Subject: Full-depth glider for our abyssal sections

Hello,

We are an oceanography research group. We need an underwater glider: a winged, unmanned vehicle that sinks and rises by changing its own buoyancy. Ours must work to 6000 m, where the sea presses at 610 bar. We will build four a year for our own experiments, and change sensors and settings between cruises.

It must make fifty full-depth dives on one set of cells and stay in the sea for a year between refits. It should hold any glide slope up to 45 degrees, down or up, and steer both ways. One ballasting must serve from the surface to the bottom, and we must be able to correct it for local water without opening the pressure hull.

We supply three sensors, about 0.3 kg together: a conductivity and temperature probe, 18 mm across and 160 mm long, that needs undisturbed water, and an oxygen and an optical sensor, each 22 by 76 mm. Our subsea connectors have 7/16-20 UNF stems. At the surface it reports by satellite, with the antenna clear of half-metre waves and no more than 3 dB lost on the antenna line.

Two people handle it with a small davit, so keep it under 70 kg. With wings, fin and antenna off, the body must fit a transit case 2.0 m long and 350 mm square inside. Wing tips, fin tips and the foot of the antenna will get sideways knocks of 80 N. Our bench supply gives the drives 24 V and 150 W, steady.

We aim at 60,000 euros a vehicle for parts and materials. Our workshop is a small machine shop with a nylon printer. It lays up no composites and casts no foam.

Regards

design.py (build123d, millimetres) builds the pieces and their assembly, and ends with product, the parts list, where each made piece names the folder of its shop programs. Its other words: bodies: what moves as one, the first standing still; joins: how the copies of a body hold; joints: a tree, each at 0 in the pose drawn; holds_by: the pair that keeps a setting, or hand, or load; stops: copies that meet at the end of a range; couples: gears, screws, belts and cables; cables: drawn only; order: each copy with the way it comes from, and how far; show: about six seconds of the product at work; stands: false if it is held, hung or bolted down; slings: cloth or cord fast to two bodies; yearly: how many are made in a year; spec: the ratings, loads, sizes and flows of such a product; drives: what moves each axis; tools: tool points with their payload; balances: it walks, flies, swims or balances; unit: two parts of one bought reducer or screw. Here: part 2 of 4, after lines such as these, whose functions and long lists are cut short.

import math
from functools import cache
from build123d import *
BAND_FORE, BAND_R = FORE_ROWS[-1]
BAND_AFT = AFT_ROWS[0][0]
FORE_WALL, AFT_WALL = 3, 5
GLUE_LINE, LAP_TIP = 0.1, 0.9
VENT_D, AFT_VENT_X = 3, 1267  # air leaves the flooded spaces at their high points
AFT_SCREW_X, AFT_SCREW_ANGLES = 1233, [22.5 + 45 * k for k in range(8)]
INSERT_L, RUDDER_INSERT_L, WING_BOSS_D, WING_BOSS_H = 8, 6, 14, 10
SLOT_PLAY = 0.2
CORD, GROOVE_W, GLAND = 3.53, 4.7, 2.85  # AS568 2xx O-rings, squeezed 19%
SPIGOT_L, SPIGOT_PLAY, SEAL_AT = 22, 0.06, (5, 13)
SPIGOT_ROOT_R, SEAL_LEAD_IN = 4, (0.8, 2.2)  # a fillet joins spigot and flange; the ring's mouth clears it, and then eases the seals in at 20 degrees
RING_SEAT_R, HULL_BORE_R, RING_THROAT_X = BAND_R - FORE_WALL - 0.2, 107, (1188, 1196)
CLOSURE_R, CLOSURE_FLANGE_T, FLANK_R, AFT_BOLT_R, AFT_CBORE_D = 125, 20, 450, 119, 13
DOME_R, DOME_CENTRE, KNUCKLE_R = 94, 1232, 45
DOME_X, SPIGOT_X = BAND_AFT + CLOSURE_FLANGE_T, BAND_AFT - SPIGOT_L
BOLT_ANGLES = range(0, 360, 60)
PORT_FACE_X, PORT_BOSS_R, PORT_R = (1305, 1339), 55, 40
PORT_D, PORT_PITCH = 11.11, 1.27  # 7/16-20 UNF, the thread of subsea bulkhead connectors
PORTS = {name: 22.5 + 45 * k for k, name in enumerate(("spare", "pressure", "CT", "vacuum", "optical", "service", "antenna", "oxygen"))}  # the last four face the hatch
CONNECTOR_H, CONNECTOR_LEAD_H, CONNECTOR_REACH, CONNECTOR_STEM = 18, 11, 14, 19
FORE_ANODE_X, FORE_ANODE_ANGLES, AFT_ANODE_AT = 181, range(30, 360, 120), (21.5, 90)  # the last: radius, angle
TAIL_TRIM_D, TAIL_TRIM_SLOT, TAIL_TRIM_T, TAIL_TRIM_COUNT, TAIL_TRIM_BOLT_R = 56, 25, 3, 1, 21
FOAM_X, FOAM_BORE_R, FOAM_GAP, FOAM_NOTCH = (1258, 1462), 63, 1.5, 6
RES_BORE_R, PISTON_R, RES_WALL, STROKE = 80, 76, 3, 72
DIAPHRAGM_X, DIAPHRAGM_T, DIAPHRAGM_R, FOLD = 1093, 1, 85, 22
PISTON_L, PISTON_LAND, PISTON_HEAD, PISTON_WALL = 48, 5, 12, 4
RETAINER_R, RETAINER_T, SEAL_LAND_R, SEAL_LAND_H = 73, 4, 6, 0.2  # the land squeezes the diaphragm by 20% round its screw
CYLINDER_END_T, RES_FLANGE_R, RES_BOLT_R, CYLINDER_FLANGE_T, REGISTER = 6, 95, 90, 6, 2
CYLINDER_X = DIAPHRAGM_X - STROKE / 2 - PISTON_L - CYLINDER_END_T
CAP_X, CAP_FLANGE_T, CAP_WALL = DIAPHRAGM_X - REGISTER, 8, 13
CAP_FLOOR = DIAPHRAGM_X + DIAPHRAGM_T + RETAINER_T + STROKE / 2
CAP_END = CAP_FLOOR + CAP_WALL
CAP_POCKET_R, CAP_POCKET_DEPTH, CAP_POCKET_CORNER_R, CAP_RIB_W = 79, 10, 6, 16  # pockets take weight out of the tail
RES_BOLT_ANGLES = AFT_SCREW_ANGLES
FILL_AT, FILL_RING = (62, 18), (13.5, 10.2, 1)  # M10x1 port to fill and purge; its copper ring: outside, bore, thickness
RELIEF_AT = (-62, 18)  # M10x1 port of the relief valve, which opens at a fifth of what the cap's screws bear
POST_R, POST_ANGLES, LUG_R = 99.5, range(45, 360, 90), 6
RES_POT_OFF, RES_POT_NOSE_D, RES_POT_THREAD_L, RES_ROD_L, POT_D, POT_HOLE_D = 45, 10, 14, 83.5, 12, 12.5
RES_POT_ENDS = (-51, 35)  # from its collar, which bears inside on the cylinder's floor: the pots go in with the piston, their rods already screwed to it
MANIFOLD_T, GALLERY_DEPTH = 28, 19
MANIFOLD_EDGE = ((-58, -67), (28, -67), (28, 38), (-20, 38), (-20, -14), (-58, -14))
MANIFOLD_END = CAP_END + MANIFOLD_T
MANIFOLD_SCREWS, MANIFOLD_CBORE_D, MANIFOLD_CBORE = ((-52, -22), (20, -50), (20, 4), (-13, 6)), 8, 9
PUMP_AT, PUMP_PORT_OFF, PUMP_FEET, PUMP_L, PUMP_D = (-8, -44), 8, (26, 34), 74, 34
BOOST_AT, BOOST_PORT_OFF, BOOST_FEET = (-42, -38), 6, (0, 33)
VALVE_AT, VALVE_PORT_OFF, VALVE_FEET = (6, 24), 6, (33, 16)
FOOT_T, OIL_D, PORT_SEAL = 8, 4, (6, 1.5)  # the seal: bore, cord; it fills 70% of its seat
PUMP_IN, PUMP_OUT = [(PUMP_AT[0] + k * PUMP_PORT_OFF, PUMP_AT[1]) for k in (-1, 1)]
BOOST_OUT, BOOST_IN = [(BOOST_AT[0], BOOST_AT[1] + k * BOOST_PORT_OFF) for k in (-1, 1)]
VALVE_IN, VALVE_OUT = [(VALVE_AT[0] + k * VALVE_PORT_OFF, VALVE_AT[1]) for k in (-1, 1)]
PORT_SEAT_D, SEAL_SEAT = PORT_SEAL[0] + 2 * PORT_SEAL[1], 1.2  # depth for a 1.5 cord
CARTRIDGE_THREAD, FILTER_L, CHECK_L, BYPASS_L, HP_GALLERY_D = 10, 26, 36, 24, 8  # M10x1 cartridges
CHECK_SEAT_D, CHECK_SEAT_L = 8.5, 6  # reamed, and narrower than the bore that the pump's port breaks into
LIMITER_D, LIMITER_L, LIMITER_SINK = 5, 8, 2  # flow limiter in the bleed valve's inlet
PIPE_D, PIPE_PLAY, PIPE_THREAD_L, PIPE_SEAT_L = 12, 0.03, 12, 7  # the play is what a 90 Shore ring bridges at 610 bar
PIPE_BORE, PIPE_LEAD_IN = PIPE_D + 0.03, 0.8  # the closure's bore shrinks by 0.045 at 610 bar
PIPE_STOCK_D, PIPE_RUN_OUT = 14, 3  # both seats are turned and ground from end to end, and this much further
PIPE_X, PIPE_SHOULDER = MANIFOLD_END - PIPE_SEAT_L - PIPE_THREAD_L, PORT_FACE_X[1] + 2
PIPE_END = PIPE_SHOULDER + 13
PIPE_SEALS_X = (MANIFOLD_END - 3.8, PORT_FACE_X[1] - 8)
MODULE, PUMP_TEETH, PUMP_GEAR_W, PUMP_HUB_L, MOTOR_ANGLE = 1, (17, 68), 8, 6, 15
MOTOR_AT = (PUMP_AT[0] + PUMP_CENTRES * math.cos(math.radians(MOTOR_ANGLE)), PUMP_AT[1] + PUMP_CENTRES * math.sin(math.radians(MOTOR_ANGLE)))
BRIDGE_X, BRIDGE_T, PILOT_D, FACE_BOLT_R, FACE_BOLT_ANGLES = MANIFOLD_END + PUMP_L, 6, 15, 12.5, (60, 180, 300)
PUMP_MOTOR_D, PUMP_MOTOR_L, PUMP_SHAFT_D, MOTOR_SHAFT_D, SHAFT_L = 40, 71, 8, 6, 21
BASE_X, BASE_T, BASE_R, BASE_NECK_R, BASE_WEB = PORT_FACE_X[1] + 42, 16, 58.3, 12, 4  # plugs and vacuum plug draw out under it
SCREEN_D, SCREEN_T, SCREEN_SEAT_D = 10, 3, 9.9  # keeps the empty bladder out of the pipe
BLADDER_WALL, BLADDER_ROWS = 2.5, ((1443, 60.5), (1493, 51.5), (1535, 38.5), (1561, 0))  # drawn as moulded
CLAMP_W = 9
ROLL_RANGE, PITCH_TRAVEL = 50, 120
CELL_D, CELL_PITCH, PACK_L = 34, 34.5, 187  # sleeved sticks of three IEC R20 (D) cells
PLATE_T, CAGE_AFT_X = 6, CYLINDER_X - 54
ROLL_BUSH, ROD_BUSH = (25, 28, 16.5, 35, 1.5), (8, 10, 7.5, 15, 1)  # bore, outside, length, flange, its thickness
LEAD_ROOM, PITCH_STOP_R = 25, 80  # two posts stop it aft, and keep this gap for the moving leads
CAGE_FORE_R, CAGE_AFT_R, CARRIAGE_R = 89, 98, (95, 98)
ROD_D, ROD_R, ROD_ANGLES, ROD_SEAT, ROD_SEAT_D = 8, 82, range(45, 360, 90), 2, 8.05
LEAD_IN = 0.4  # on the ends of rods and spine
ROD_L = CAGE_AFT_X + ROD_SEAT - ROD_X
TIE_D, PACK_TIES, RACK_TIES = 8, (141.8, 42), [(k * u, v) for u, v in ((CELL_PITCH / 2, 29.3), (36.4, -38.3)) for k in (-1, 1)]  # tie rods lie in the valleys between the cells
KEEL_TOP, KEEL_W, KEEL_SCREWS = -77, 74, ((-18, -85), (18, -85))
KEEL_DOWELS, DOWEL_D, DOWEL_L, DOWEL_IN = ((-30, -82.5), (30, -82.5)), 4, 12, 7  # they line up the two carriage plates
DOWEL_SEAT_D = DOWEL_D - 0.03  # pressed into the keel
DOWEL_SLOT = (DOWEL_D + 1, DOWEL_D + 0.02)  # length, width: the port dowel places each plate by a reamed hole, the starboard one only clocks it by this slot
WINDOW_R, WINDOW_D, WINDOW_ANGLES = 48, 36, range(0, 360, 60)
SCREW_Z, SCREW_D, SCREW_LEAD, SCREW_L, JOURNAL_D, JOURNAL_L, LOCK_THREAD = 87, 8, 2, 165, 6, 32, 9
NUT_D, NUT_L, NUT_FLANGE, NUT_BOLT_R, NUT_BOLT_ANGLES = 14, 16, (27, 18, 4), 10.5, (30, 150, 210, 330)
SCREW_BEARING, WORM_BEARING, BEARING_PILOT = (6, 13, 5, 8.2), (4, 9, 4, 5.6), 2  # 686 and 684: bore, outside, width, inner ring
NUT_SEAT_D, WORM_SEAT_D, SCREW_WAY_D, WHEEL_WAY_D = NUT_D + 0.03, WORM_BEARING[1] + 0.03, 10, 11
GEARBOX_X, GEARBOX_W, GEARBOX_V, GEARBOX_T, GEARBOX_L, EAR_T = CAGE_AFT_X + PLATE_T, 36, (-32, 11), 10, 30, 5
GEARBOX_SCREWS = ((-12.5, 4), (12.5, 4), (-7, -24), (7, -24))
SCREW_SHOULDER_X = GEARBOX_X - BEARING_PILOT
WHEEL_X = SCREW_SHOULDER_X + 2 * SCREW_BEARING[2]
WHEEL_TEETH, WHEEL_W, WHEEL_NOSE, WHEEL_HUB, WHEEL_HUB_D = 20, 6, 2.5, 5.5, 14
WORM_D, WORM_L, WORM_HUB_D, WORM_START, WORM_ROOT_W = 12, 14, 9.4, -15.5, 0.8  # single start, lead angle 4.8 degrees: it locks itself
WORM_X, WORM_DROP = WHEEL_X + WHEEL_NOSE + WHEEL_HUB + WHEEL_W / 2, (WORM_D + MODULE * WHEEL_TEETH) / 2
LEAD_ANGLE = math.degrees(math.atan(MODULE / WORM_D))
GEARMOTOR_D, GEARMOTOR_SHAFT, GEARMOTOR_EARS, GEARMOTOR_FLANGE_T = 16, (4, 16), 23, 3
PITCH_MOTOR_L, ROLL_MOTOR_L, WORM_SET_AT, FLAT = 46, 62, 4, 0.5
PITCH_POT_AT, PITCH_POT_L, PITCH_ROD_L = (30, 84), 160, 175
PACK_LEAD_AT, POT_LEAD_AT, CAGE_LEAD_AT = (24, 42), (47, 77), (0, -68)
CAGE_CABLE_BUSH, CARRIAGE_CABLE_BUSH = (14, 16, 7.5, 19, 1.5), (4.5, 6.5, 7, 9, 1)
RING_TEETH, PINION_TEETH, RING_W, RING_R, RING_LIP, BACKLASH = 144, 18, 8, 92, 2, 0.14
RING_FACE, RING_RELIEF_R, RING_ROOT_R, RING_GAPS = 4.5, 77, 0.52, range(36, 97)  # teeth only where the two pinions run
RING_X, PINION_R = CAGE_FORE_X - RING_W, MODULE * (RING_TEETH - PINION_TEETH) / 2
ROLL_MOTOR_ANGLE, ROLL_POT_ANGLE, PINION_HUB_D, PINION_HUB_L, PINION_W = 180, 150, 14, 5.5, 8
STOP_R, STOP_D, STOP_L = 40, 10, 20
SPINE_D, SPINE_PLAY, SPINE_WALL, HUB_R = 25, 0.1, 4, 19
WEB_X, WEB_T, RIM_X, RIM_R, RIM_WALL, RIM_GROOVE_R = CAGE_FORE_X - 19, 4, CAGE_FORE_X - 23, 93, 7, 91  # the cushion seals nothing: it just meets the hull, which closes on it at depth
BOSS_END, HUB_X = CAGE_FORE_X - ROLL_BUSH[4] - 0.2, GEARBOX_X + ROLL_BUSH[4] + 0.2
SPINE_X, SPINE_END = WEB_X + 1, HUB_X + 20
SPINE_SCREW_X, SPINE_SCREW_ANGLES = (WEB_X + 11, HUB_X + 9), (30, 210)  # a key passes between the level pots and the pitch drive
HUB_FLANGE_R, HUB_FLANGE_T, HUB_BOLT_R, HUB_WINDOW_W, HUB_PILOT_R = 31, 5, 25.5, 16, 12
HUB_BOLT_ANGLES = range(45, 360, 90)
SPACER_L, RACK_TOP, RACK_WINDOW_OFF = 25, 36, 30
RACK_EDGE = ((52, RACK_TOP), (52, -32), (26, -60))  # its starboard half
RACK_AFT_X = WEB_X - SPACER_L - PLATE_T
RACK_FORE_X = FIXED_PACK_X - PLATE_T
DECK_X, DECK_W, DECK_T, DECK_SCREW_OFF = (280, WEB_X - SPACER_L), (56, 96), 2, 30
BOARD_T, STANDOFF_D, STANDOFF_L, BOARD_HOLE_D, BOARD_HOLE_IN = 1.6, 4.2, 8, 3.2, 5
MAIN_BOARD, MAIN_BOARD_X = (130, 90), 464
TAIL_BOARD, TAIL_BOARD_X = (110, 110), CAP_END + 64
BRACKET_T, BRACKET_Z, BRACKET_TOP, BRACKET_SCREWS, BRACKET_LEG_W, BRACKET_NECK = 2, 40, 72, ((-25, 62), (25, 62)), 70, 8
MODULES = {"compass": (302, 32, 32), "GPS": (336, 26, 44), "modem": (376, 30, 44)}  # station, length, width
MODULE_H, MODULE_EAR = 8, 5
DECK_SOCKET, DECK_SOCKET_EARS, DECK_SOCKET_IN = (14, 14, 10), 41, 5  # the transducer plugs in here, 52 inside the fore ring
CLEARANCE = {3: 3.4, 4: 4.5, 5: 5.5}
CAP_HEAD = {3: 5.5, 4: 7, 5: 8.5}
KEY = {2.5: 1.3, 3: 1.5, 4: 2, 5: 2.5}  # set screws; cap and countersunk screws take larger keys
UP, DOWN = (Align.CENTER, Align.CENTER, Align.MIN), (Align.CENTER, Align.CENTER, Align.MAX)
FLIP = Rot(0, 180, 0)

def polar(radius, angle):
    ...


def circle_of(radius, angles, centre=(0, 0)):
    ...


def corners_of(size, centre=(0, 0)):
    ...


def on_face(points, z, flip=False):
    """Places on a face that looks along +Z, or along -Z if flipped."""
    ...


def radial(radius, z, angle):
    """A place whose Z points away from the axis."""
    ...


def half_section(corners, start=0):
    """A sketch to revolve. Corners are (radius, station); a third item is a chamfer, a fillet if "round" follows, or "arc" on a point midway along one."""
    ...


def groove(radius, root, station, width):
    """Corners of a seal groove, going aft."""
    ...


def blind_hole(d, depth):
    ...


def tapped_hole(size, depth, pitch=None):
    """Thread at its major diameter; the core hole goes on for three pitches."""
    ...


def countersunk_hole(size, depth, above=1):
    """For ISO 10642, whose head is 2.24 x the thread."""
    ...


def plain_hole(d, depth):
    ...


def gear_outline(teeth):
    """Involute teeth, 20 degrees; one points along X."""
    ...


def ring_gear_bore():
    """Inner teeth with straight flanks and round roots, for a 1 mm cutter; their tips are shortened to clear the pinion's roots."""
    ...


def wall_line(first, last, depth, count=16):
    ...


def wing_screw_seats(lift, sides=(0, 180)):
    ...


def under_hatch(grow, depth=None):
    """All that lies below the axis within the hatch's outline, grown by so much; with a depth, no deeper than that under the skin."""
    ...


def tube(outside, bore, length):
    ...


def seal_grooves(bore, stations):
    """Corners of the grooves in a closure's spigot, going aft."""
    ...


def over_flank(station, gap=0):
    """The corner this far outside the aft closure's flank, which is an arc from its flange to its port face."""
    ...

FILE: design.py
def make_aft_closure():
    spigot, (floor, face) = HULL_BORE_R - SPIGOT_PLAY, PORT_FACE_X
    lean = math.degrees(math.asin((floor - KNUCKLE_R - DOME_CENTRE) / (DOME_R - KNUCKLE_R)))  # where the knuckle meets the dome
    dome = lambda angle, radius=DOME_R: circle_of(radius, [angle], (0, DOME_CENTRE))[0]
    knuckle = lambda angle: circle_of(KNUCKLE_R, [angle], dome(lean, DOME_R - KNUCKLE_R))[0]
    with BuildPart() as closure:
        revolve(half_section([(PIPE_BORE / 2, floor, PIPE_LEAD_IN), knuckle(90), (*knuckle(45 + lean / 2), "arc"), dome(lean), (*dome(lean / 2), "arc"), dome(0), (DOME_R, SPIGOT_X, 0.5),
                              (spigot, SPIGOT_X, 0.6), *seal_grooves(HULL_BORE_R, [SPIGOT_X + at for at in SEAL_AT]), (spigot, BAND_AFT, SPIGOT_ROOT_R, "round"), (CLOSURE_R, BAND_AFT, 0.3),
                              (CLOSURE_R, DOME_X), (*over_flank((DOME_X + face) / 2), "arc"), (PORT_BOSS_R, face), (PIPE_BORE / 2, face)], SPIGOT_X), Axis.Z)
        with Locations(*on_face(circle_of(PORT_R, PORTS.values()), face - SPIGOT_X)):
            plain_hole(PORT_D, face - floor + 1)
        with Locations(*on_face([polar(*AFT_ANODE_AT), *circle_of(TAIL_TRIM_BOLT_R, (0, 180))], face - SPIGOT_X)):
            tapped_hole(4, 10)
        with Locations(*on_face(circle_of(AFT_BOLT_R, BOLT_ANGLES), DOME_X - SPIGOT_X)):
            plain_hole(CLEARANCE[5], CLOSURE_FLANGE_T)
            Cylinder(AFT_CBORE_D / 2, 25, align=UP, mode=Mode.SUBTRACT)
        with Locations(*on_face(circle_of(POST_R, POST_ANGLES), 0, flip=True)):
            tapped_hole(5, 10)
        with Locations(*[radial(CLOSURE_R, AFT_SCREW_X - SPIGOT_X, a) for a in AFT_SCREW_ANGLES]):
            tapped_hole(4, 12)
    return closure.part


def tail_foam():
    """Fills the bay between closure, skin and bladder, but for the hatch."""
    (fore, aft), face, first, last = FOAM_X, PORT_FACE_X[1], 90 - FOAM_NOTCH, PORTS["CT"] + FOAM_NOTCH
    flank = lambda gap, start: [over_flank(x, gap) for x in (start, (start + face) / 2, face)]
    with BuildPart() as foam:
        with BuildSketch(Plane.XZ):
            with BuildLine():
                outside, inside = Spline(*wall_line(fore, aft, AFT_WALL + GLUE_LINE)), ThreePointArc(*flank(FOAM_GAP, fore))
                Line(outside @ 0, inside @ 0)
                Polyline(inside @ 1, ((inside @ 1).X, aft), outside @ 1)
            make_face()
        revolve(axis=Axis.Z)
        Cylinder(FOAM_BORE_R, aft, align=UP, mode=Mode.SUBTRACT)
        add(under_hatch(SLOT_PLAY), mode=Mode.SUBTRACT)
        for seat in wing_screw_seats(-WING_BOSS_H - 2.5):  # pockets, open aft, that pass the wing bosses
            spot = seat.position
            with Locations(radial(math.hypot(spot.X, spot.Y), spot.Z - WING_BOSS_D / 2 - 1, math.degrees(math.atan2(spot.Y, spot.X)))):
                Box(80, WING_BOSS_D + 2, 20, align=(Align.MAX, Align.CENTER, Align.MIN), mode=Mode.SUBTRACT)
        start, middle, _ = flank(FOAM_NOTCH, AFT_VENT_X + VENT_D)  # notch for the CT lead and the vent
        loop = over_flank(face - 10, FOAM_NOTCH + 2)
        notch = half_section([(0, fore - 1), (BAND_R, fore - 1), (BAND_R, start[1]), start, (*middle, "arc"), loop, (loop[0], face + CONNECTOR_H), (0, face + CONNECTOR_H)])
        revolve(Rot(0, 0, first) * notch, Axis.Z, last - first, mode=Mode.SUBTRACT)
    return foam.part


# ================================================================ buoyancy engine
def make_reservoir_cylinder():
    outer, floor, flange = RES_BORE_R + RES_WALL, CYLINDER_X + CYLINDER_END_T, CAP_X - CYLINDER_FLANGE_T
    with BuildPart() as cylinder:
        revolve(half_section([(HUB_PILOT_R, CYLINDER_X, 0.4), (outer, CYLINDER_X, 1), (outer, flange), (RES_FLANGE_R, flange, 0.5), (RES_FLANGE_R, CAP_X), (DIAPHRAGM_R + 0.15, CAP_X),
                              (DIAPHRAGM_R + 0.15, DIAPHRAGM_X, 0.4), (RES_BORE_R, DIAPHRAGM_X, 0.6), (RES_BORE_R, floor), (HUB_PILOT_R, floor)], CYLINDER_X), Axis.Z)
        with Locations(*on_face(circle_of(RES_BOLT_R, RES_BOLT_ANGLES), CAP_X - CYLINDER_X)):
            plain_hole(CLEARANCE[4], CYLINDER_FLANGE_T)
        with Locations(*on_face(circle_of(HUB_BOLT_R, HUB_BOLT_ANGLES), CYLINDER_END_T)):
            plain_hole(4, CYLINDER_END_T)
        with Locations(*on_face(circle_of(RES_POT_OFF, (0, 180)), CYLINDER_END_T)):
            plain_hole(POT_HOLE_D, CYLINDER_END_T)
    return cylinder.part


def cap_flange_outline():
    """Round, with four lugs for the frame posts; the cables pass between the lugs."""
    with BuildSketch() as sketch:
        Circle(RES_FLANGE_R)
        with Locations(*circle_of(POST_R, POST_ANGLES)):
            Circle(LUG_R)
        fillet([v for v in sketch.vertices() if abs(math.hypot(v.X, v.Y) - RES_FLANGE_R) < 0.01 and abs(v.Y) > 1], 6)
    return sketch.sketch


def cap_corners(flange_r):
    outer, register, seat = RES_BORE_R + RES_WALL, DIAPHRAGM_R + 0.2, DIAPHRAGM_X + 0.85 * DIAPHRAGM_T
    return [(0, CAP_FLOOR), (RES_BORE_R, CAP_FLOOR), (RES_BORE_R, seat, 0.6), (register, seat), (register, CAP_X, 0.4), (flange_r, CAP_X), (flange_r, CAP_X + CAP_FLANGE_T),
            (outer, CAP_X + CAP_FLANGE_T), (outer, CAP_END, 1), (0, CAP_END)]


def cap_pockets():
    """Four of them; the cap's end stays whole under the manifold, the two ports and the bracket's screws."""
    starboard, (port, step), span = MANIFOLD_EDGE[2][0], MANIFOLD_EDGE[4], 2 * RES_FLANGE_R
    with BuildSketch() as sketch:
        Circle(CAP_POCKET_R)
        with Locations((port, 0)):
            Rectangle(starboard - port, span, align=(Align.MIN, Align.CENTER), mode=Mode.SUBTRACT)
        with Locations((port, step)):
            Rectangle(span, span, align=Align.MAX, mode=Mode.SUBTRACT)
        with Locations((0, FILL_AT[1])):
            Rectangle(span, CAP_RIB_W, mode=Mode.SUBTRACT)
        with Locations((0, BRACKET_SCREWS[0][1] - CAP_RIB_W / 2)):
            Rectangle(span, span, align=(Align.CENTER, Align.MIN), mode=Mode.SUBTRACT)
        fillet(sketch.vertices().filter_by(lambda v: abs(v.Y) > 0.01), CAP_POCKET_CORNER_R)
    return sketch.sketch


def make_reservoir_cap():
    top = CAP_END - CAP_X
    with BuildPart() as cap:
        revolve(half_section(cap_corners(POST_R + LUG_R + 0.5), CAP_X), Axis.Z)
        extrude(cap_flange_outline(), amount=top, mode=Mode.INTERSECT)
        extrude(Pos(0, 0, top) * cap_pockets(), amount=-CAP_POCKET_DEPTH, mode=Mode.SUBTRACT)
        with Locations(*on_face(circle_of(RES_BOLT_R, RES_BOLT_ANGLES), CAP_FLANGE_T)):
            plain_hole(4, CAP_FLANGE_T)
        with Locations(*on_face(circle_of(POST_R, POST_ANGLES), CAP_FLANGE_T)):
            plain_hole(CLEARANCE[5], CAP_FLANGE_T)
        with Locations(*on_face(MANIFOLD_SCREWS + BRACKET_SCREWS, top)):
            tapped_hole(4, 8)
        with Locations(*on_face([BOOST_IN, VALVE_OUT], top)):
            plain_hole(OIL_D + 0.2, CAP_WALL)
        with Locations(*on_face([FILL_AT, RELIEF_AT], top)):
            plain_hole(10, CAP_WALL)
    return cap.part


def make_reservoir_piston():
    land, inner = RES_BORE_R - 0.5, PISTON_R - PISTON_WALL
    with BuildPart() as piston:
        revolve(half_section([(0, SEAL_LAND_H), (SEAL_LAND_R, SEAL_LAND_H), (SEAL_LAND_R + 1, 0), (PISTON_R, 0, 1), (PISTON_R, PISTON_LAND - PISTON_L), (land, PISTON_LAND - PISTON_L, 0.5), (land, -PISTON_L, 1), (inner, -PISTON_L, 0.5), (inner, -PISTON_HEAD), (0, -PISTON_HEAD)]), Axis.Z)
        blind_hole(6, INSERT_L + 1)
        with Locations(*on_face(circle_of(RES_POT_OFF, (0, 180)), -PISTON_HEAD, flip=True)):
            tapped_hole(3, 8)
    return piston.part


def make_diaphragm_retainer():
    with BuildPart() as retainer:
        Cylinder(RETAINER_R, RETAINER_T, align=UP)
        with Locations((0, 0, RETAINER_T)):
            countersunk_hole(5, RETAINER_T + 1)
    return retainer.part


def manifold_outline():
    with BuildSketch() as sketch:
        Polygon(*MANIFOLD_EDGE, align=None)
        fillet(sketch.vertices().sort_by_distance(MANIFOLD_EDGE[4])[0], 8)
        fillet([sketch.vertices().sort_by_distance(corner)[0] for corner in MANIFOLD_EDGE if corner != MANIFOLD_EDGE[4]], 3)
    return sketch.sketch


def filter_port():
    return Pos(MANIFOLD_EDGE[0][0], PUMP_IN[1], MANIFOLD_T - GALLERY_DEPTH) * Rot(0, -90, 0)


def check_port():
    return Pos(PUMP_OUT[0], MANIFOLD_EDGE[0][1], MANIFOLD_T - GALLERY_DEPTH) * Rot(90, 0, 0)


def bypass_port():
    return Pos(BOOST_AT[0], MANIFOLD_EDGE[-1][1], MANIFOLD_T - GALLERY_DEPTH) * Rot(-90, 0, 0)


def make_manifold():
    """Reservoir > boost pump > filter > main pump > check valve > stand pipe > bladder; back by the flow limiter and the bleed valve.
    What the main pump doesn't take returns from the boost pump's outlet to its inlet by the bypass valve."""
    top_ports = [BOOST_IN, BOOST_OUT, PUMP_IN, PUMP_OUT, VALVE_IN, VALVE_OUT]
    with BuildPart() as manifold:
        extrude(manifold_outline(), amount=MANIFOLD_T)
        with Locations(filter_port()):  # low-pressure gallery
            plain_hole(10, CARTRIDGE_THREAD + 2)
            blind_hole(9, FILTER_L)
            blind_hole(OIL_D + 0.2, PUMP_IN[0] - MANIFOLD_EDGE[0][0] + 2)
        with Locations(bypass_port()):  # crosses the boost pump's inlet, and ends in the filter's chamber
            plain_hole(10, CARTRIDGE_THREAD + 2)
            blind_hole(9, BYPASS_L)
            blind_hole(OIL_D + 0.2, MANIFOLD_EDGE[-1][1] - BOOST_OUT[1] - 1)
        with Locations(check_port()):  # high-pressure gallery
            plain_hole(10, CARTRIDGE_THREAD + 2)
            blind_hole(9, CHECK_L - CHECK_SEAT_L)
            blind_hole(CHECK_SEAT_D, CHECK_L + 2)
            blind_hole(HP_GALLERY_D, VALVE_IN[1] - MANIFOLD_EDGE[0][1] + 2)
        with Locations((0, 0, MANIFOLD_T)):
            CounterSinkHole(PIPE_D / 2, PIPE_D / 2 + PIPE_LEAD_IN, PIPE_SEAT_L, counter_sink_angle=60)
            plain_hole(10, PIPE_SEAT_L + PIPE_THREAD_L)
            blind_hole(9, PIPE_SEAT_L + PIPE_THREAD_L + 3)
        with Locations(*on_face(top_ports, MANIFOLD_T)):
            plain_hole(PORT_SEAT_D, SEAL_SEAT)
            blind_hole(OIL_D + 0.2, GALLERY_DEPTH - 1)
        with Locations((*VALVE_IN, MANIFOLD_T)):
            plain_hole(LIMITER_D, LIMITER_SINK + LIMITER_L + 1)
        with Locations(*on_face([BOOST_IN, VALVE_OUT], 0, flip=True)):
            plain_hole(PORT_SEAT_D, SEAL_SEAT)
            plain_hole(OIL_D + 0.2, MANIFOLD_T)
        with Locations(*on_face(MANIFOLD_SCREWS, MANIFOLD_T)):
            CounterBoreHole(CLEARANCE[4] / 2, MANIFOLD_CBORE_D / 2, MANIFOLD_CBORE)
        with Locations(*on_face(corners_of(PUMP_FEET, PUMP_AT) + corners_of(BOOST_FEET, BOOST_AT) + corners_of(VALVE_FEET, VALVE_AT), MANIFOLD_T)):
            tapped_hole(4, 9)
    return manifold.part


def bridge_outline():
    with BuildSketch() as sketch:
        SlotCenterPoint(((PUMP_AT[0] + MOTOR_AT[0]) / 2, (PUMP_AT[1] + MOTOR_AT[1]) / 2), MOTOR_AT, PUMP_MOTOR_D)
    return sketch.sketch


def make_pump_bridge():
    with BuildPart() as bridge:
        extrude(bridge_outline(), amount=BRIDGE_T)
        with Locations(*on_face([PUMP_AT, MOTOR_AT], BRIDGE_T)):
            Hole(PILOT_D / 2)
            with PolarLocations(FACE_BOLT_R, len(FACE_BOLT_ANGLES), FACE_BOLT_ANGLES[0]):
                countersunk_hole(3, BRIDGE_T)
    return bridge.part


def gear_corners(teeth, width, bore, hub_d, hub_l):
    """The blank: teeth from z = 0, then the hub."""
    tip, blend = MODULE * (teeth + 2) / 2, min(1, MODULE * (teeth / 2 - 1.25) - hub_d / 2 - 0.1)  # the blend at the hub stays under the roots
    return [(bore / 2, 0, 0.3), (tip, 0), (tip, width), (hub_d / 2, width, blend), (hub_d / 2, width + hub_l, 0.3), (bore / 2, width + hub_l, 0.3)]


def spur_gear(teeth, width, bore, hub_d, hub_l):
    with BuildPart() as gear:
        revolve(half_section(gear_corners(teeth, width, bore, hub_d, hub_l)), Axis.Z)
        extrude(gear_outline(teeth), amount=width + hub_l, mode=Mode.INTERSECT)
        with Locations(radial(hub_d / 2 + 1, width + hub_l / 2, 180)):
            plain_hole(3, hub_d / 2 + 1)
    return gear.part


MOTOR_PINION = (PUMP_TEETH[0], PUMP_GEAR_W, MOTOR_SHAFT_D, 14, PUMP_HUB_L)  # teeth, width, bore, hub diameter, hub length
PUMP_GEAR = (PUMP_TEETH[1], PUMP_GEAR_W, PUMP_SHAFT_D, 18, PUMP_HUB_L)
ROLL_PINION = (PINION_TEETH, PINION_W, GEARMOTOR_SHAFT[0], PINION_HUB_D, PINION_HUB_L)


def make_motor_pinion():
    return spur_gear(*MOTOR_PINION)


def make_pump_gear():
    return spur_gear(*PUMP_GEAR)


def pipe_corners(allowance=0):
    outer, seat, stock = (PIPE_D - PIPE_PLAY) / 2 + allowance, PIPE_X + PIPE_THREAD_L + 0.5, PIPE_STOCK_D / 2
    fore, aft = MANIFOLD_END + PIPE_RUN_OUT, PORT_FACE_X[0] - PIPE_RUN_OUT
    fore_groove, aft_groove = [groove(outer, PIPE_D / 2 - 1.2, x, 2) for x in PIPE_SEALS_X]
    return [(OIL_D / 2, PIPE_X + 0.5), (5, PIPE_X + 0.5, 0.7), (5, seat - 2), (4.3, seat - 2), (4.3, seat - 0.5), (outer, seat - 0.5, 0.4 + allowance), *fore_groove, (outer, fore), (stock, fore + 2),
            (stock, aft - 2), (outer, aft), *aft_groove, (outer, PIPE_SHOULDER, 0.4 + allowance), (4.3, PIPE_SHOULDER), (4.3, PIPE_SHOULDER + 1.5), (5, PIPE_SHOULDER + 1.5), (5, PIPE_END, 0.7), (OIL_D / 2, PIPE_END)]


def make_stand_pipe():
    with BuildPart() as pipe:
        revolve(half_section(pipe_corners(), PIPE_X), Axis.Z)
    return pipe.part


def make_bladder_base():
    face, end = PORT_FACE_X[1], BASE_X + BASE_T
    with BuildPart() as base:
        revolve(half_section([(2.5, face + 4), (PIPE_D / 2 + 0.1, face + 4), (PIPE_D / 2 + 0.1, face + SEAL_SEAT), (PIPE_D / 2 + 2.1, face + SEAL_SEAT), (PIPE_D / 2 + 2.1, face), (BASE_NECK_R, face, 0.5),
                              (BASE_NECK_R, BASE_X), (BASE_R, BASE_X, 0.5), (BASE_R, end, 1.5), (BASE_R - BASE_WEB, end, 0.5), (BASE_R - BASE_WEB, BASE_X + BASE_WEB),
                              (SCREEN_SEAT_D / 2, BASE_X + BASE_WEB, 0.3), (SCREEN_SEAT_D / 2, BASE_X + BASE_WEB - SCREEN_T), (2.5, BASE_X + BASE_WEB - SCREEN_T)], face), Axis.Z)
        with Locations(FLIP):
            tapped_hole(10, PIPE_END - face + 2, pitch=1)
    return base.part


def bladder_solid(inside):
    """All that lies within the bladder's outer skin, or within its inner one."""
    (x0, r0), (x1, r1), (x2, r2), (x3, _) = BLADDER_ROWS
    wall, mouth = BLADDER_WALL * inside, BASE_X + 1
    with BuildPart() as solid:
        with BuildSketch(Plane.XZ):
            with BuildLine():
                flank = Spline((r0 - wall, x0 - mouth), (r1 - wall, x1 - mouth - 0.3 * wall), (r2 - 0.8 * wall, x2 - mouth - 0.6 * wall), (0, x3 - mouth - wall), tangents=[(0, 1), (-1, 0)])
                Polyline(flank @ 1, (0, 0), (r0 - wall, 0), flank @ 0)
            make_face()
        revolve(axis=Axis.Z)
    return solid.part

def make_bladder():
    with BuildPart() as bladder:
        add(bladder_solid(False))
        add(bladder_solid(True), mode=Mode.SUBTRACT)
    return bladder.part


# ================================================================ mass shifter
def hub_screw_seat(station, start, angle):
    return radial(HUB_R - 0.5, station - start, angle)


def make_spine():
    with BuildPart() as spine:
        outer, inner = (SPINE_D - SPINE_PLAY) / 2, SPINE_D / 2 - SPINE_WALL
        revolve(half_section([(inner, SPINE_X), (outer, SPINE_X, LEAD_IN), (outer, SPINE_END, LEAD_IN), (inner, SPINE_END)], SPINE_X), Axis.Z)
        with Locations(*[radial(0, x - SPINE_X, SPINE_SCREW_ANGLES[0]) for x in SPINE_SCREW_X]):
            Hole(4 / 2)
    return spine.part


def hub_window():
    """The cables leave the spine here."""
    flange = CYLINDER_X - HUB_FLANGE_T
    with BuildSketch(Plane.XZ) as sketch:
        with Locations((0, (SPINE_END + flange) / 2 - HUB_X)):
            RectangleRounded(HUB_WINDOW_W, flange - SPINE_END - 1, 5.5)
    return sketch.sketch


def make_spine_hub():
    socket, way, flange = SPINE_D / 2, SPINE_D / 2 - SPINE_WALL, CYLINDER_X - HUB_FLANGE_T
    with BuildPart() as hub:
        revolve(half_section([(socket, HUB_X, 0.5), (HUB_R, HUB_X, 0.5), (HUB_R, flange), (HUB_FLANGE_R, flange, 0.5), (HUB_FLANGE_R, CYLINDER_X), (HUB_PILOT_R - 0.03, CYLINDER_X), (HUB_PILOT_R - 0.03, CYLINDER_X + 2, 0.5),
                              (way, CYLINDER_X + 2), (way, SPINE_END), (socket, SPINE_END)], HUB_X), Axis.Z)
        extrude(hub_window(), amount=-HUB_R - 1, mode=Mode.SUBTRACT)
        with Locations(*[hub_screw_seat(SPINE_SCREW_X[1], HUB_X, a) for a in SPINE_SCREW_ANGLES]):
            countersunk_hole(4, 10)
        with Locations(*on_face(circle_of(HUB_BOLT_R, HUB_BOLT_ANGLES), CYLINDER_X - HUB_X)):
            plain_hole(CLEARANCE[4], HUB_FLANGE_T)
    return hub.part


def roll_motor_place():
    return Rot(0, 0, ROLL_MOTOR_ANGLE) * Pos(PINION_R, 0, 0)


def roll_pot_place():
    return Rot(0, 0, ROLL_POT_ANGLE) * Pos(PINION_R, 0, 0)


def make_bulkhead():
    socket, way, aft, inner = SPINE_D / 2, SPINE_D / 2 - SPINE_WALL, WEB_X + WEB_T, RIM_R - RIM_WALL
    top = Pos(0, 0, aft - RIM_X)
    with BuildPart() as bulkhead:
        revolve(half_section([(way, WEB_X), (inner, WEB_X), (inner, RIM_X), (RIM_R, RIM_X, 0.5), *groove(RIM_R, RIM_GROOVE_R, WEB_X, GROOVE_W), (RIM_R, aft, 0.5), (HUB_R, aft), (HUB_R, BOSS_END, 0.5),
                              (socket, BOSS_END, 0.5), (socket, SPINE_X), (way, SPINE_X)], RIM_X), Axis.Z)
        with Locations(top * roll_motor_place()):
            plain_hole(PILOT_D, WEB_T)
            with Locations(*corners_of((0, GEARMOTOR_EARS))):
                plain_hole(3, WEB_T)
        with Locations(top * roll_pot_place()):
            plain_hole(8, WEB_T)
        with Locations(top * Pos(0, STOP_R)):
            plain_hole(CLEARANCE[5], WEB_T)
        with Locations(*[top * Pos(u, v) for u, v in RACK_TIES]):
            countersunk_hole(4, WEB_T)
        with Locations(*[hub_screw_seat(SPINE_SCREW_X[0], RIM_X, a) for a in SPINE_SCREW_ANGLES]):
            countersunk_hole(4, 10)
    return bulkhead.part


def ring_gear_corners():
    tip, register = MODULE * (RING_TEETH / 2 - 0.8), CAGE_FORE_R + 0.05
    return [(tip, 0), (RING_R, 0, 0.5), (RING_R, RING_W + RING_LIP), (register, RING_W + RING_LIP, 0.4), (register, RING_W), (RING_RELIEF_R, RING_W), (RING_RELIEF_R, RING_FACE), (tip, RING_FACE)]


def make_ring_gear():
    with BuildPart() as gear:
        revolve(half_section(ring_gear_corners()), Axis.Z)
        extrude(ring_gear_bore(), amount=RING_FACE, dir=(0, 0, 1), mode=Mode.SUBTRACT)
        with Locations(*on_face(circle_of(ROD_R, ROD_ANGLES), 0, flip=True)):
            countersunk_hole(4, RING_W)
    return gear.part


def make_roll_pinion():
    return spur_gear(*ROLL_PINION)


def make_cage_fore_plate():
    with BuildPart() as plate:
        with BuildSketch():
            Circle(CAGE_FORE_R)
            Circle(ROLL_BUSH[1] / 2, mode=Mode.SUBTRACT)
            SlotArc(Edge.make_circle(STOP_R, start_angle=90 - ROLL_RANGE, end_angle=90 + ROLL_RANGE), STOP_D + 2, mode=Mode.SUBTRACT)  # ends the roll at the stop post
            with Locations(*circle_of(WINDOW_R, (210, 270, 330))):
                Circle(WINDOW_D / 2, mode=Mode.SUBTRACT)
        extrude(amount=PLATE_T)
        with Locations(*on_face(circle_of(ROD_R, ROD_ANGLES), PLATE_T)):
            CounterBoreHole(CLEARANCE[4] / 2, ROD_SEAT_D / 2, ROD_SEAT)
    return plate.part


def make_cage_aft_plate():
    with BuildPart() as plate:
        with BuildSketch():
            Circle(CAGE_AFT_R)
            Circle(ROLL_BUSH[1] / 2, mode=Mode.SUBTRACT)
            with Locations(*circle_of(WINDOW_R + 10, (30, 150, 210, 330))):
                Circle(WINDOW_D / 2, mode=Mode.SUBTRACT)
            with Locations(CAGE_LEAD_AT):
                Circle(CAGE_CABLE_BUSH[1] / 2, mode=Mode.SUBTRACT)
            with Locations(PITCH_POT_AT):
                Circle(CLEARANCE[3] / 2, mode=Mode.SUBTRACT)
            with Locations(*circle_of(PITCH_STOP_R, (0, 180))):
                Circle(CLEARANCE[5] / 2, mode=Mode.SUBTRACT)
        extrude(amount=PLATE_T)
        with Locations(*on_face(circle_of(ROD_R, ROD_ANGLES), 0, flip=True)):
            CounterBoreHole(CLEARANCE[4] / 2, ROD_SEAT_D / 2, ROD_SEAT)
        with Locations((0, SCREW_Z, PLATE_T)):
            CounterBoreHole(SCREW_WAY_D / 2, SCREW_BEARING[1] / 2, BEARING_PILOT)
        with Locations(*on_face([(u, SCREW_Z + v) for u, v in GEARBOX_SCREWS], 0, flip=True)):
            countersunk_hole(4, PLATE_T)
    return plate.part


def carriage_outline(radius):
    with BuildSketch() as sketch:
        Circle(radius)
        Circle(SPINE_D / 2 + 0.5, mode=Mode.SUBTRACT)
        with Locations(*circle_of(WINDOW_R, WINDOW_ANGLES)):
            Circle(WINDOW_D / 2, mode=Mode.SUBTRACT)
        for points, d in ((circle_of(ROD_R, ROD_ANGLES), ROD_BUSH[1]), (corners_of(PACK_TIES), CLEARANCE[4]), (KEEL_SCREWS, CLEARANCE[5]), (KEEL_DOWELS[:1], DOWEL_D)):
            with Locations(*points):
                Circle(d / 2, mode=Mode.SUBTRACT)
    return sketch.sketch


def dowel_slot():
    """Along the line between the keel's dowels."""
    with BuildSketch() as sketch:
        with Locations(KEEL_DOWELS[1]):
            SlotOverall(*DOWEL_SLOT)
    return sketch.sketch


def make_carriage_fore_plate():
    with BuildPart() as plate:
        extrude(carriage_outline(CARRIAGE_R[0]), amount=PLATE_T)
        extrude(dowel_slot(), amount=PLATE_T, mode=Mode.SUBTRACT)
    return plate.part


def make_carriage_aft_plate():
    with BuildPart() as plate:
        extrude(carriage_outline(CARRIAGE_R[1]), amount=PLATE_T)
        extrude(dowel_slot(), amount=PLATE_T, mode=Mode.SUBTRACT)
        for points, d in (([(0, SCREW_Z)], NUT_SEAT_D), (circle_of(NUT_BOLT_R, NUT_BOLT_ANGLES, (0, SCREW_Z)), 3), ([PITCH_POT_AT], 10), ([POT_LEAD_AT], CARRIAGE_CABLE_BUSH[1])):
            with Locations(*points):
                Hole(d / 2)
    return plate.part


def tapped_rod(d, length, depth, lead_in=0):
    with BuildPart() as rod:
        Cylinder(d / 2, length, align=UP)
        if lead_in:
            chamfer(rod.edges().filter_by(GeomType.CIRCLE), lead_in)
        with Locations(FLIP, Pos(0, 0, length)):
            tapped_hole(4, depth)
    return rod.part


def make_guide_rod():
    return tapped_rod(ROD_D, ROD_L, 15, LEAD_IN)


def make_tie_rod():
    return tapped_rod(TIE_D, PACK_L, 12)


def make_keel():
    with BuildPart() as keel:
        with BuildSketch():
            Circle(CARRIAGE_R[0])
            with Locations((0, KEEL_TOP)):
                Rectangle(KEEL_W, 40, align=(Align.CENTER, Align.MAX), mode=Mode.INTERSECT)
        extrude(amount=PACK_L)
        with Locations(*on_face(KEEL_SCREWS, PACK_L), *on_face(KEEL_SCREWS, 0, flip=True)):
            tapped_hole(5, 12)
        with Locations(*on_face(KEEL_DOWELS, PACK_L), *on_face(KEEL_DOWELS, 0, flip=True)):
            blind_hole(DOWEL_SEAT_D, DOWEL_IN + 2)
    return keel.part


def worm_place():
    """In the gearbox, whose origin is on the ball screw's axis: Z runs along the worm, from its motor."""
    return Pos(0, -WORM_DROP, WORM_X - GEARBOX_X) * Rot(0, 90, 0)


def make_pitch_gearbox():
    low, high = GEARBOX_V
    with BuildPart() as box:
        with BuildSketch():
            with Locations((0, (low + high) / 2)):
                Rectangle(GEARBOX_W, high - low)
        extrude(amount=GEARBOX_L)
        with Locations((0, 0, GEARBOX_T)):  # leaves the two ears that carry the worm
            Box(GEARBOX_W - 2 * EAR_T, 100, GEARBOX_L, align=UP, mode=Mode.SUBTRACT)
            Box(GEARBOX_W, high, GEARBOX_L, align=(Align.CENTER, Align.MIN, Align.MIN), mode=Mode.SUBTRACT)
        with Locations(FLIP):
            CounterBoreHole(WHEEL_WAY_D / 2, SCREW_BEARING[1] / 2, 2 * SCREW_BEARING[2] - BEARING_PILOT)
        with Locations(*on_face(GEARBOX_SCREWS, GEARBOX_T)):
            plain_hole(4, GEARBOX_T)
        with Locations(worm_place() * Pos(0, 0, GEARBOX_W / 2)):
            plain_hole(WORM_SEAT_D, EAR_T)
        with Locations(worm_place() * Pos(0, 0, -GEARBOX_W / 2) * FLIP):
            plain_hole(PILOT_D, EAR_T)
            with Locations(*corners_of((0, GEARMOTOR_EARS))):
                plain_hole(3, EAR_T)
    return box.part


def worm_corners():
    tip, end, journal = WORM_D / 2 + MODULE, GEARBOX_W / 2, WORM_BEARING[0] / 2 - 0.015
    return [(0, WORM_START), (WORM_HUB_D / 2, WORM_START, 0.3), (WORM_HUB_D / 2, -WORM_L / 2), (tip, -WORM_L / 2, 1), (tip, WORM_L / 2, 1), (WORM_BEARING[3] / 2, WORM_L / 2),
            (WORM_BEARING[3] / 2, end - WORM_BEARING[2]), (journal, end - WORM_BEARING[2]), (journal, end, 0.4), (0, end)]


def make_worm():
    lead, root, rise = math.pi * MODULE, WORM_D / 2 - 1.25 * MODULE, 2.5 * MODULE
    mouth = WORM_ROOT_W / 2 + rise * math.tan(math.radians(20))
    with BuildPart() as turn:  # one turn of the groove, which crosses X at z = 0
        with BuildSketch(Plane.XZ):
            Polygon((root, -WORM_ROOT_W / 2), (root + rise, -mouth), (root + rise, mouth), (root, WORM_ROOT_W / 2), align=None)
        sweep(path=Edge.make_helix(lead, lead, root), is_frenet=True)
    with BuildPart() as worm:
        revolve(half_section(worm_corners()), Axis.Z)
        for k in range(-3, 3):
            with Locations((0, 0, k * lead)):
                add(turn.part, mode=Mode.SUBTRACT)
        with Locations(Pos(0, 0, WORM_START) * FLIP):
            blind_hole(GEARMOTOR_SHAFT[0], GEARMOTOR_SHAFT[1] - 1)
        with Locations(radial(WORM_HUB_D, WORM_START + WORM_SET_AT, 180)):
            plain_hole(2.5, WORM_HUB_D)
    return worm.part


def wheel_corners():
    bore, tip, teeth = JOURNAL_D / 2, MODULE * (WHEEL_TEETH + 2) / 2, WHEEL_NOSE + WHEEL_HUB
    return [(bore, 0, 0.3), (SCREW_BEARING[3] / 2, 0), (SCREW_BEARING[3] / 2, WHEEL_NOSE), (WHEEL_HUB_D / 2, WHEEL_NOSE, 0.3), (WHEEL_HUB_D / 2, teeth), (tip, teeth), (tip, teeth + WHEEL_W), (bore, teeth + WHEEL_W, 0.3)]


def make_worm_wheel():
    twist, teeth = math.degrees(WHEEL_W * math.tan(math.radians(LEAD_ANGLE)) / (MODULE * WHEEL_TEETH / 2)), WHEEL_NOSE + WHEEL_HUB
    with BuildPart() as wheel:
        revolve(half_section(wheel_corners()[:5] + [(JOURNAL_D / 2, teeth)]), Axis.Z)
        add(Solid.extrude_linear_with_rotation((Pos(0, 0, teeth) * Rot(0, 0, -twist / 2) * gear_outline(WHEEL_TEETH)).face(), (0, 0, teeth), (0, 0, WHEEL_W), twist))
        with Locations((0, 0, teeth + WHEEL_W)):
            CounterSinkHole(JOURNAL_D / 2, JOURNAL_D / 2 + 0.3, counter_sink_angle=90)
        with Locations(radial(WHEEL_HUB_D, WHEEL_NOSE + WHEEL_HUB / 2, 90)):
            plain_hole(3, WHEEL_HUB_D)
    return wheel.part


# ================================================================ nose bay and boards
def rack_outline():
    with BuildSketch() as sketch:
        Polygon(*RACK_EDGE[::-1], *[(-u, v) for u, v in RACK_EDGE], align=None)
        fillet(sketch.vertices(), 10)
        with Locations(*corners_of((2 * RACK_WINDOW_OFF, 0))):
            RectangleRounded(22, 36, 6, mode=Mode.SUBTRACT)
    return sketch.sketch


def deck_screws(station=PLATE_T / 2):
    return [Pos(k * DECK_SCREW_OFF, RACK_TOP, station) * Rot(-90, 0, 0) for k in (-1, 1)]


def make_rack_plate():
    with BuildPart() as plate:
        extrude(rack_outline(), amount=PLATE_T)
        with Locations(*RACK_TIES):
            Hole(CLEARANCE[4] / 2)
        with Locations(*deck_screws()):
            tapped_hole(3, 7)
    return plate.part


def board_holes(size, station=0):
    return corners_of((size[0] - 2 * BOARD_HOLE_IN, size[1] - 2 * BOARD_HOLE_IN), (station, 0))


def module_holes(name, placed=True):
    station, _, width = MODULES[name]
    return corners_of((0, width + 2 * MODULE_EAR), (station * placed, 0))


def deck_socket_holes(station=DECK_X[0]):
    return corners_of((0, DECK_SOCKET_EARS), (station + DECK_SOCKET_IN, 0))


def deck_outline():
    """Flat pieces and boards lie level: X aft, Y to starboard."""
    (fore, aft), (narrow, wide) = DECK_X, DECK_W
    half = [(fore, narrow / 2), (MAIN_BOARD_X - MAIN_BOARD[0] / 2, wide / 2), (aft, wide / 2)]
    with BuildSketch() as sketch:
        Polygon(*[(x - fore, -v) for x, v in half], *[(x - fore, v) for x, v in half[::-1]], align=None)
        fillet(sketch.vertices().group_by(Axis.X)[0] + sketch.vertices().group_by(Axis.X)[-1], 4)
    return sketch.sketch


def make_deck():
    fixing = [(x + PLATE_T / 2, k * DECK_SCREW_OFF) for x in (RACK_FORE_X, RACK_AFT_X) for k in (-1, 1)]
    with BuildPart() as deck:
        extrude(deck_outline(), amount=DECK_T)
        for points, d in ((fixing + deck_socket_holes(), CLEARANCE[3]), (board_holes(MAIN_BOARD, MAIN_BOARD_X), STANDOFF_D), ([p for name in MODULES for p in module_holes(name)], STANDOFF_D)):
            with Locations(*[(x - DECK_X[0], v) for x, v in points]):
                Hole(d / 2)
    return deck.part


def make_board_bracket():
    length, height = TAIL_BOARD_X + TAIL_BOARD[0] / 2 - CAP_END, BRACKET_TOP - BRACKET_Z
    with BuildPart() as bracket:
        with BuildSketch(Plane.XZ) as side:
            Polygon((0, 0), (length, 0), (length, BRACKET_T), (BRACKET_T, BRACKET_T), (BRACKET_T, height), (0, height), align=None)
            fillet(side.vertices().sort_by_distance((0, 0, 0))[0], 2 * BRACKET_T)
            fillet(side.vertices().sort_by_distance((BRACKET_T, BRACKET_T, 0))[0], BRACKET_T)
        extrude(amount=TAIL_BOARD[1] / 2, both=True)
        with BuildSketch():  # the leg is narrower than the shelf
            Polygon(*[(x, k * v) for k in (-1, 1) for x, v in ((0, BRACKET_LEG_W / 2), (BRACKET_NECK, BRACKET_LEG_W / 2), (BRACKET_NECK, TAIL_BOARD[1] / 2), (length, TAIL_BOARD[1] / 2))[::-k]], align=None)
        extrude(amount=height, mode=Mode.INTERSECT)
        with Locations(*board_holes(TAIL_BOARD, TAIL_BOARD_X - CAP_END)):
            Hole(STANDOFF_D / 2)
        with Locations(*[Pos(BRACKET_T, u, v - BRACKET_Z) * Rot(0, 90, 0) for u, v in BRACKET_SCREWS]):
            plain_hole(CLEARANCE[4], BRACKET_T)
    return bracket.part


def bare_board(size):
    with BuildPart() as board:
        with BuildSketch():
            Rectangle(*size)
            with Locations(*board_holes(size)):
                Circle(BOARD_HOLE_D / 2, mode=Mode.SUBTRACT)
        extrude(amount=BOARD_T)
    return board.part


def make_main_board():
    return bare_board(MAIN_BOARD)


def make_tail_board():
    return bare_board(TAIL_BOARD)


# ================================================================ bought parts
def turned(corners):
    with BuildPart() as piece:
        revolve(half_section(corners), Axis.Z)
    return piece.part


def with_socket(corners, top, across, depth):
    with BuildPart() as screw:
        revolve(half_section(corners), Axis.Z)
        with BuildSketch(Plane.XY.offset(top)):
            RegularPolygon(across / 2, 6, major_radius=False)
        extrude(amount=-depth, mode=Mode.SUBTRACT)
    return screw.part


@cache
def cap_screw(size, length):
    head = CAP_HEAD[size] / 2
    return with_socket([(0, -length), (size / 2, -length, 0.12 * size), (size / 2, 0), (head, 0), (head, size, 0.1 * size), (0, size)], size, max(size - 1, 2.5), 0.55 * size)


@cache
def countersunk_screw(size, length):
    return with_socket([(0, -length), (size / 2, -length, 0.1 * size), (size / 2, -0.62 * size), (1.12 * size, 0), (0, 0)], 0, KEY[size] + 0.5, 0.44 * size)


@cache
def set_screw(size, length):
    return with_socket([(0, -length), (size / 2, -length, 0.12 * size), (size / 2, 0), (0, 0)], 0, KEY[size], 0.39 * length)


@cache
def insert(size, length):
    return turned([(size / 2, -length), (size / 2 + 0.5, -length), (size / 2 + 0.5, 0), (size / 2, 0)])


def hexagon(across, bore, height, stud=0):
    """A nut; with a stud, a male-female standoff."""
    with BuildPart() as nut:
        with BuildSketch():
            RegularPolygon(across / 2, 6, major_radius=False)
        extrude(amount=height)
        with Locations(FLIP):
            plain_hole(bore, 12 if stud else height)
        if stud:
            with Locations((0, 0, height)):
                Cylinder(bore / 2, stud, align=UP)
    return nut.part


def lock_nut():
    with BuildPart() as nut:
        with BuildSketch():
            RegularPolygon(5, 6, major_radius=False)
        extrude(amount=5.2)
        Cylinder(4.7, 7, align=UP)  # collar with the nylon ring
        Hole(JOURNAL_D / 2)
    return nut.part


def o_ring(bore, cord):
    with BuildPart() as ring:
        Torus((bore + cord) / 2, cord / 2)
    return ring.part


def flanged_bush(bore, outside, length, flange, thickness):
    inner = bore / 2 + 0.03
    return turned([(inner, thickness - length), (outside / 2, thickness - length, 0.4), (outside / 2, 0), (flange / 2, 0), (flange / 2, thickness, 0.2), (inner, thickness, 0.3)])


def bearing_rings(bore, outside, width, inner):
    return tube(inner, bore, width), tube(outside, inner + 0.1, width)


def flatted_shaft(d, length, inside):
    """Stands out from z = 0, with its flat toward -X."""
    with BuildPart() as shaft:
        revolve(half_section([(0, -inside), (d / 2, -inside), (d / 2, length, 0.3), (0, length)]), Axis.Z)
        with Locations((FLAT - d / 2, 0, 3)):
            Box(d, d, length, align=(Align.MAX, Align.CENTER, Align.MIN), mode=Mode.SUBTRACT)
    return shaft.part


def gearmotor(length):
    with BuildPart() as motor:
        with BuildSketch():
            SlotOverall(GEARMOTOR_EARS + 8, GEARMOTOR_D, rotation=90)
            with Locations(*corners_of((0, GEARMOTOR_EARS))):
                Circle(CLEARANCE[3] / 2, mode=Mode.SUBTRACT)
        extrude(amount=-GEARMOTOR_FLANGE_T)
        revolve(half_section([(0, -length), (GEARMOTOR_D / 2, -length, 0.8), *groove(GEARMOTOR_D / 2, GEARMOTOR_D / 2 - 0.4, 30 - length, 0.8), (GEARMOTOR_D / 2, 0), (PILOT_D / 2 - 0.02, 0), (PILOT_D / 2 - 0.02, 2, 0.3), (0, 2)]), Axis.Z)
        with Locations((0, 0, 2)):
            plain_hole(GEARMOTOR_SHAFT[0] + 0.06, 14)
    return motor.part


def roll_potentiometer():
    return turned([(0, -24), (10, -24, 1), (10, 0), (4, 0), (4, WEB_T), (GEARMOTOR_SHAFT[0] / 2 + 0.03, WEB_T), (GEARMOTOR_SHAFT[0] / 2 + 0.03, -12), (0, -12)])


def pitch_potentiometer():
    """The body ends at z = 0; its threaded nose follows."""
    return turned([(0, -PITCH_POT_L), (POT_D / 2, -PITCH_POT_L, 0.6), (POT_D / 2, 0), (5, 0), (5, PLATE_T, 0.5), (2.03, PLATE_T), (2.03, 3 - PITCH_POT_L), (0, 3 - PITCH_POT_L)])


def level_potentiometer():
    """Its collar bears at z = 0. The plain nose, with a flush socket in its side, finds the hole and lets the nut pass."""
    (fore, aft), nose, body = RES_POT_ENDS, RES_POT_NOSE_D / 2, POT_D / 2
    return turned([(0, fore), (nose, fore, 1.5), (nose, -RES_POT_THREAD_L), (body, -RES_POT_THREAD_L, 0.6), (body, 0), (body + 2, 0), (body + 2, 3), (body, 3), (body, aft, 0.6),
                   (2.03, aft), (2.03, fore + 3), (0, fore + 3)])


def potentiometer_rod(length, stud):
    with BuildPart() as rod:
        revolve(half_section([(0, -length), (2, -length), (2, 0), (1.5, 0), (1.5, stud, 0.3), (0, stud)]), Axis.Z)
        with Locations(*on_face(corners_of((0, 4.2)), -5)):  # spanner flats
            Box(4, 1, 5, mode=Mode.SUBTRACT)
    return rod.part


def faced_body(d, length, shaft):
    """Pump or motor with its shaft end at z = 0: a pilot and three tapped holes."""
    with BuildPart() as body:
        revolve(half_section([(0, -length), (d / 2, -length, 1), (d / 2, 0, 0.5), (PILOT_D / 2 - 0.02, 0), (PILOT_D / 2 - 0.02, 2, 0.3), (shaft / 2 + 0.03, 2), (shaft / 2 + 0.03, -30), (0, -30)]), Axis.Z)
        with Locations(*circle_of(FACE_BOLT_R, FACE_BOLT_ANGLES)):
            plain_hole(3, 8)
    return body.part


def ported_body(foot, feet, ports, body):
    """Stands on the manifold at z = 0, with its way for the oil from port to port."""
    with BuildPart() as unit:
        with BuildSketch():
            RectangleRounded(*foot, 3)
        extrude(amount=FOOT_T)
        add(body)
        with Locations(*on_face(corners_of(feet), FOOT_T)):
            plain_hole(CLEARANCE[4], FOOT_T)
        with Locations(*on_face(corners_of(ports), 0, flip=True)):
            plain_hole(OIL_D, 14)
        with Locations((0, 0, 12)):
            Box(ports[0] + 3, ports[1] + 3, 3, mode=Mode.SUBTRACT)
    return unit.part


def main_pump():
    return ported_body((36, 44), PUMP_FEET, (2 * PUMP_PORT_OFF, 0), Pos(0, 0, PUMP_L) * faced_body(PUMP_D, PUMP_L - 2, PUMP_SHAFT_D))


def boost_pump():
    return ported_body((28, 42), BOOST_FEET, (0, 2 * BOOST_PORT_OFF), turned([(0, 2), (12.5, 2), (12.5, 26), (11, 26), (11, 64, 1), (0, 64)]))


def bleed_valve():
    return ported_body((42, 26), VALVE_FEET, (2 * VALVE_PORT_OFF, 0), turned([(0, 2), (9, 2), (9, 18), (12, 18), (12, 50, 1), (5, 50), (5, 55), (0, 55)]))


def cartridge(length, inlet, seat=9):
    """Filter or valve, M10x1: oil passes between the side and the nose, which seals in the hole."""
    corners = [(2, -length), (seat / 2 - 0.02, -length, 0.4), (seat / 2 - 0.02, 3 - length), (3.4, 3 - length), (3.4, -CARTRIDGE_THREAD), (5, -CARTRIDGE_THREAD), (5, 0), (7, 0), (7, 4, 0.5), (0, 4), (0, -9), (2, -9)]
    with BuildPart() as part:
        add(with_socket(corners, 4, 5, 4))
        with Locations(radial(0, -inlet, 0), radial(0, -inlet, 90)):
            Hole(1.5)
    return part.part


def fill_plug():
    with BuildPart() as plug:
        revolve(half_section([(0, -8), (5, -8, 0.7), (5, -1.5), (4.2, -1.5), (4.2, 0), (7, 0), (7, 3, 0.5), (0, 3)]), Axis.Z)
        with BuildSketch(Plane.XY.offset(3)):
            RegularPolygon(5, 6, major_radius=False)
        extrude(amount=6)
    return plug.part


def relief_valve():
    with BuildPart() as valve:
        revolve(half_section([(0, -8), (5, -8, 0.7), (5, 0), (7, 0), (7, 12, 0.5), (0, 12)]), Axis.Z)
        with BuildSketch(Plane.XY.offset(12)):
            RegularPolygon(5, 6, major_radius=False)
        extrude(amount=6)
    return valve.part


def flow_limiter():
    return with_socket([(1, -LIMITER_L), (LIMITER_D / 2, -LIMITER_L, 0.5), (LIMITER_D / 2, 0), (1, 0)], 0, KEY[LIMITER_D], 3)


def diaphragm():
    mid, t = (RES_BORE_R + PISTON_R) / 2, DIAPHRAGM_T
    return turned([(2.5, 0), (PISTON_R, 0), (PISTON_R, -FOLD), (mid, -FOLD - (mid - PISTON_R), "arc"), (RES_BORE_R, -FOLD), (RES_BORE_R, 0), (DIAPHRAGM_R, 0), (DIAPHRAGM_R, t), (RES_BORE_R - t, t),
                   (RES_BORE_R - t, -FOLD), (mid, -FOLD - (mid - PISTON_R - t), "arc"), (PISTON_R + t, -FOLD), (PISTON_R + t, t), (2.5, t)])


def band_clamp():
    inner = BLADDER_ROWS[0][1] - 0.3
    with BuildPart() as clamp:
        add(tube(2 * inner + 1.4, 2 * inner, CLAMP_W))
        with Locations((inner + 0.3, 0, 0)):
            Box(3.5, 16, CLAMP_W, align=(Align.MIN, Align.CENTER, Align.MIN))
    return clamp.part


def ball_screw():
    """Fixed at one end, which is machined to order; its shoulder lies on z = 0, the thread below."""
    with BuildPart() as screw:
        revolve(half_section([(0, -SCREW_L), (SCREW_D / 2, -SCREW_L, 0.4), (SCREW_D / 2, 0), (JOURNAL_D / 2, 0), (JOURNAL_D / 2, JOURNAL_L, 0.5), (0, JOURNAL_L)]), Axis.Z)
        with Locations(Pos(0, JOURNAL_D / 2 - FLAT, WHEEL_X + WHEEL_NOSE - SCREW_SHOULDER_X)):
            Box(JOURNAL_D, 2, WHEEL_HUB, align=(Align.CENTER, Align.MIN, Align.MIN), mode=Mode.SUBTRACT)
    return screw.part


def ball_nut():
    across, flats, thickness = NUT_FLANGE
    with BuildPart() as nut:
        with BuildSketch():
            Circle(across / 2)
            Rectangle(across, flats, mode=Mode.INTERSECT)
            with Locations(*circle_of(NUT_BOLT_R, NUT_BOLT_ANGLES)):
                Circle(CLEARANCE[3] / 2, mode=Mode.SUBTRACT)
        extrude(amount=thickness)
        revolve(half_section([(0, thickness - NUT_L), (NUT_D / 2, thickness - NUT_L, 0.8), (NUT_D / 2, 0), (0, 0)]), Axis.Z)
        Hole(SCREW_D / 2 + 0.03)
    return nut.part


def moving_pack():
    """A hexagon of sticks round the spine, less five cells of its top row: 49 in all. Two are left out to port, against the weight of the roll drive."""
    with BuildPart() as pack:
        with BuildSketch():
            RegularPolygon(2 * CELL_PITCH + 3, 6)
            with Locations(*circle_of(2 * CELL_PITCH, WINDOW_ANGLES), *circle_of(math.sqrt(3) * CELL_PITCH, range(30, 360, 60))):
                Circle(CELL_D / 2)
            Circle(CELL_D / 2, mode=Mode.SUBTRACT)
        extrude(amount=PACK_L)
        with Locations((0, math.sqrt(3) / 2 * CELL_PITCH + CELL_D / 2 + 0.5, PACK_L)):
            Box(CELL_PITCH, CELL_D, PACK_L, align=(Align.CENTER, Align.MIN, Align.MAX), mode=Mode.SUBTRACT)
            Box(2 * CELL_PITCH, CELL_D, 2 * PACK_L / 3, align=(Align.MAX, Align.MIN, Align.MAX), mode=Mode.SUBTRACT)
    return pack.part
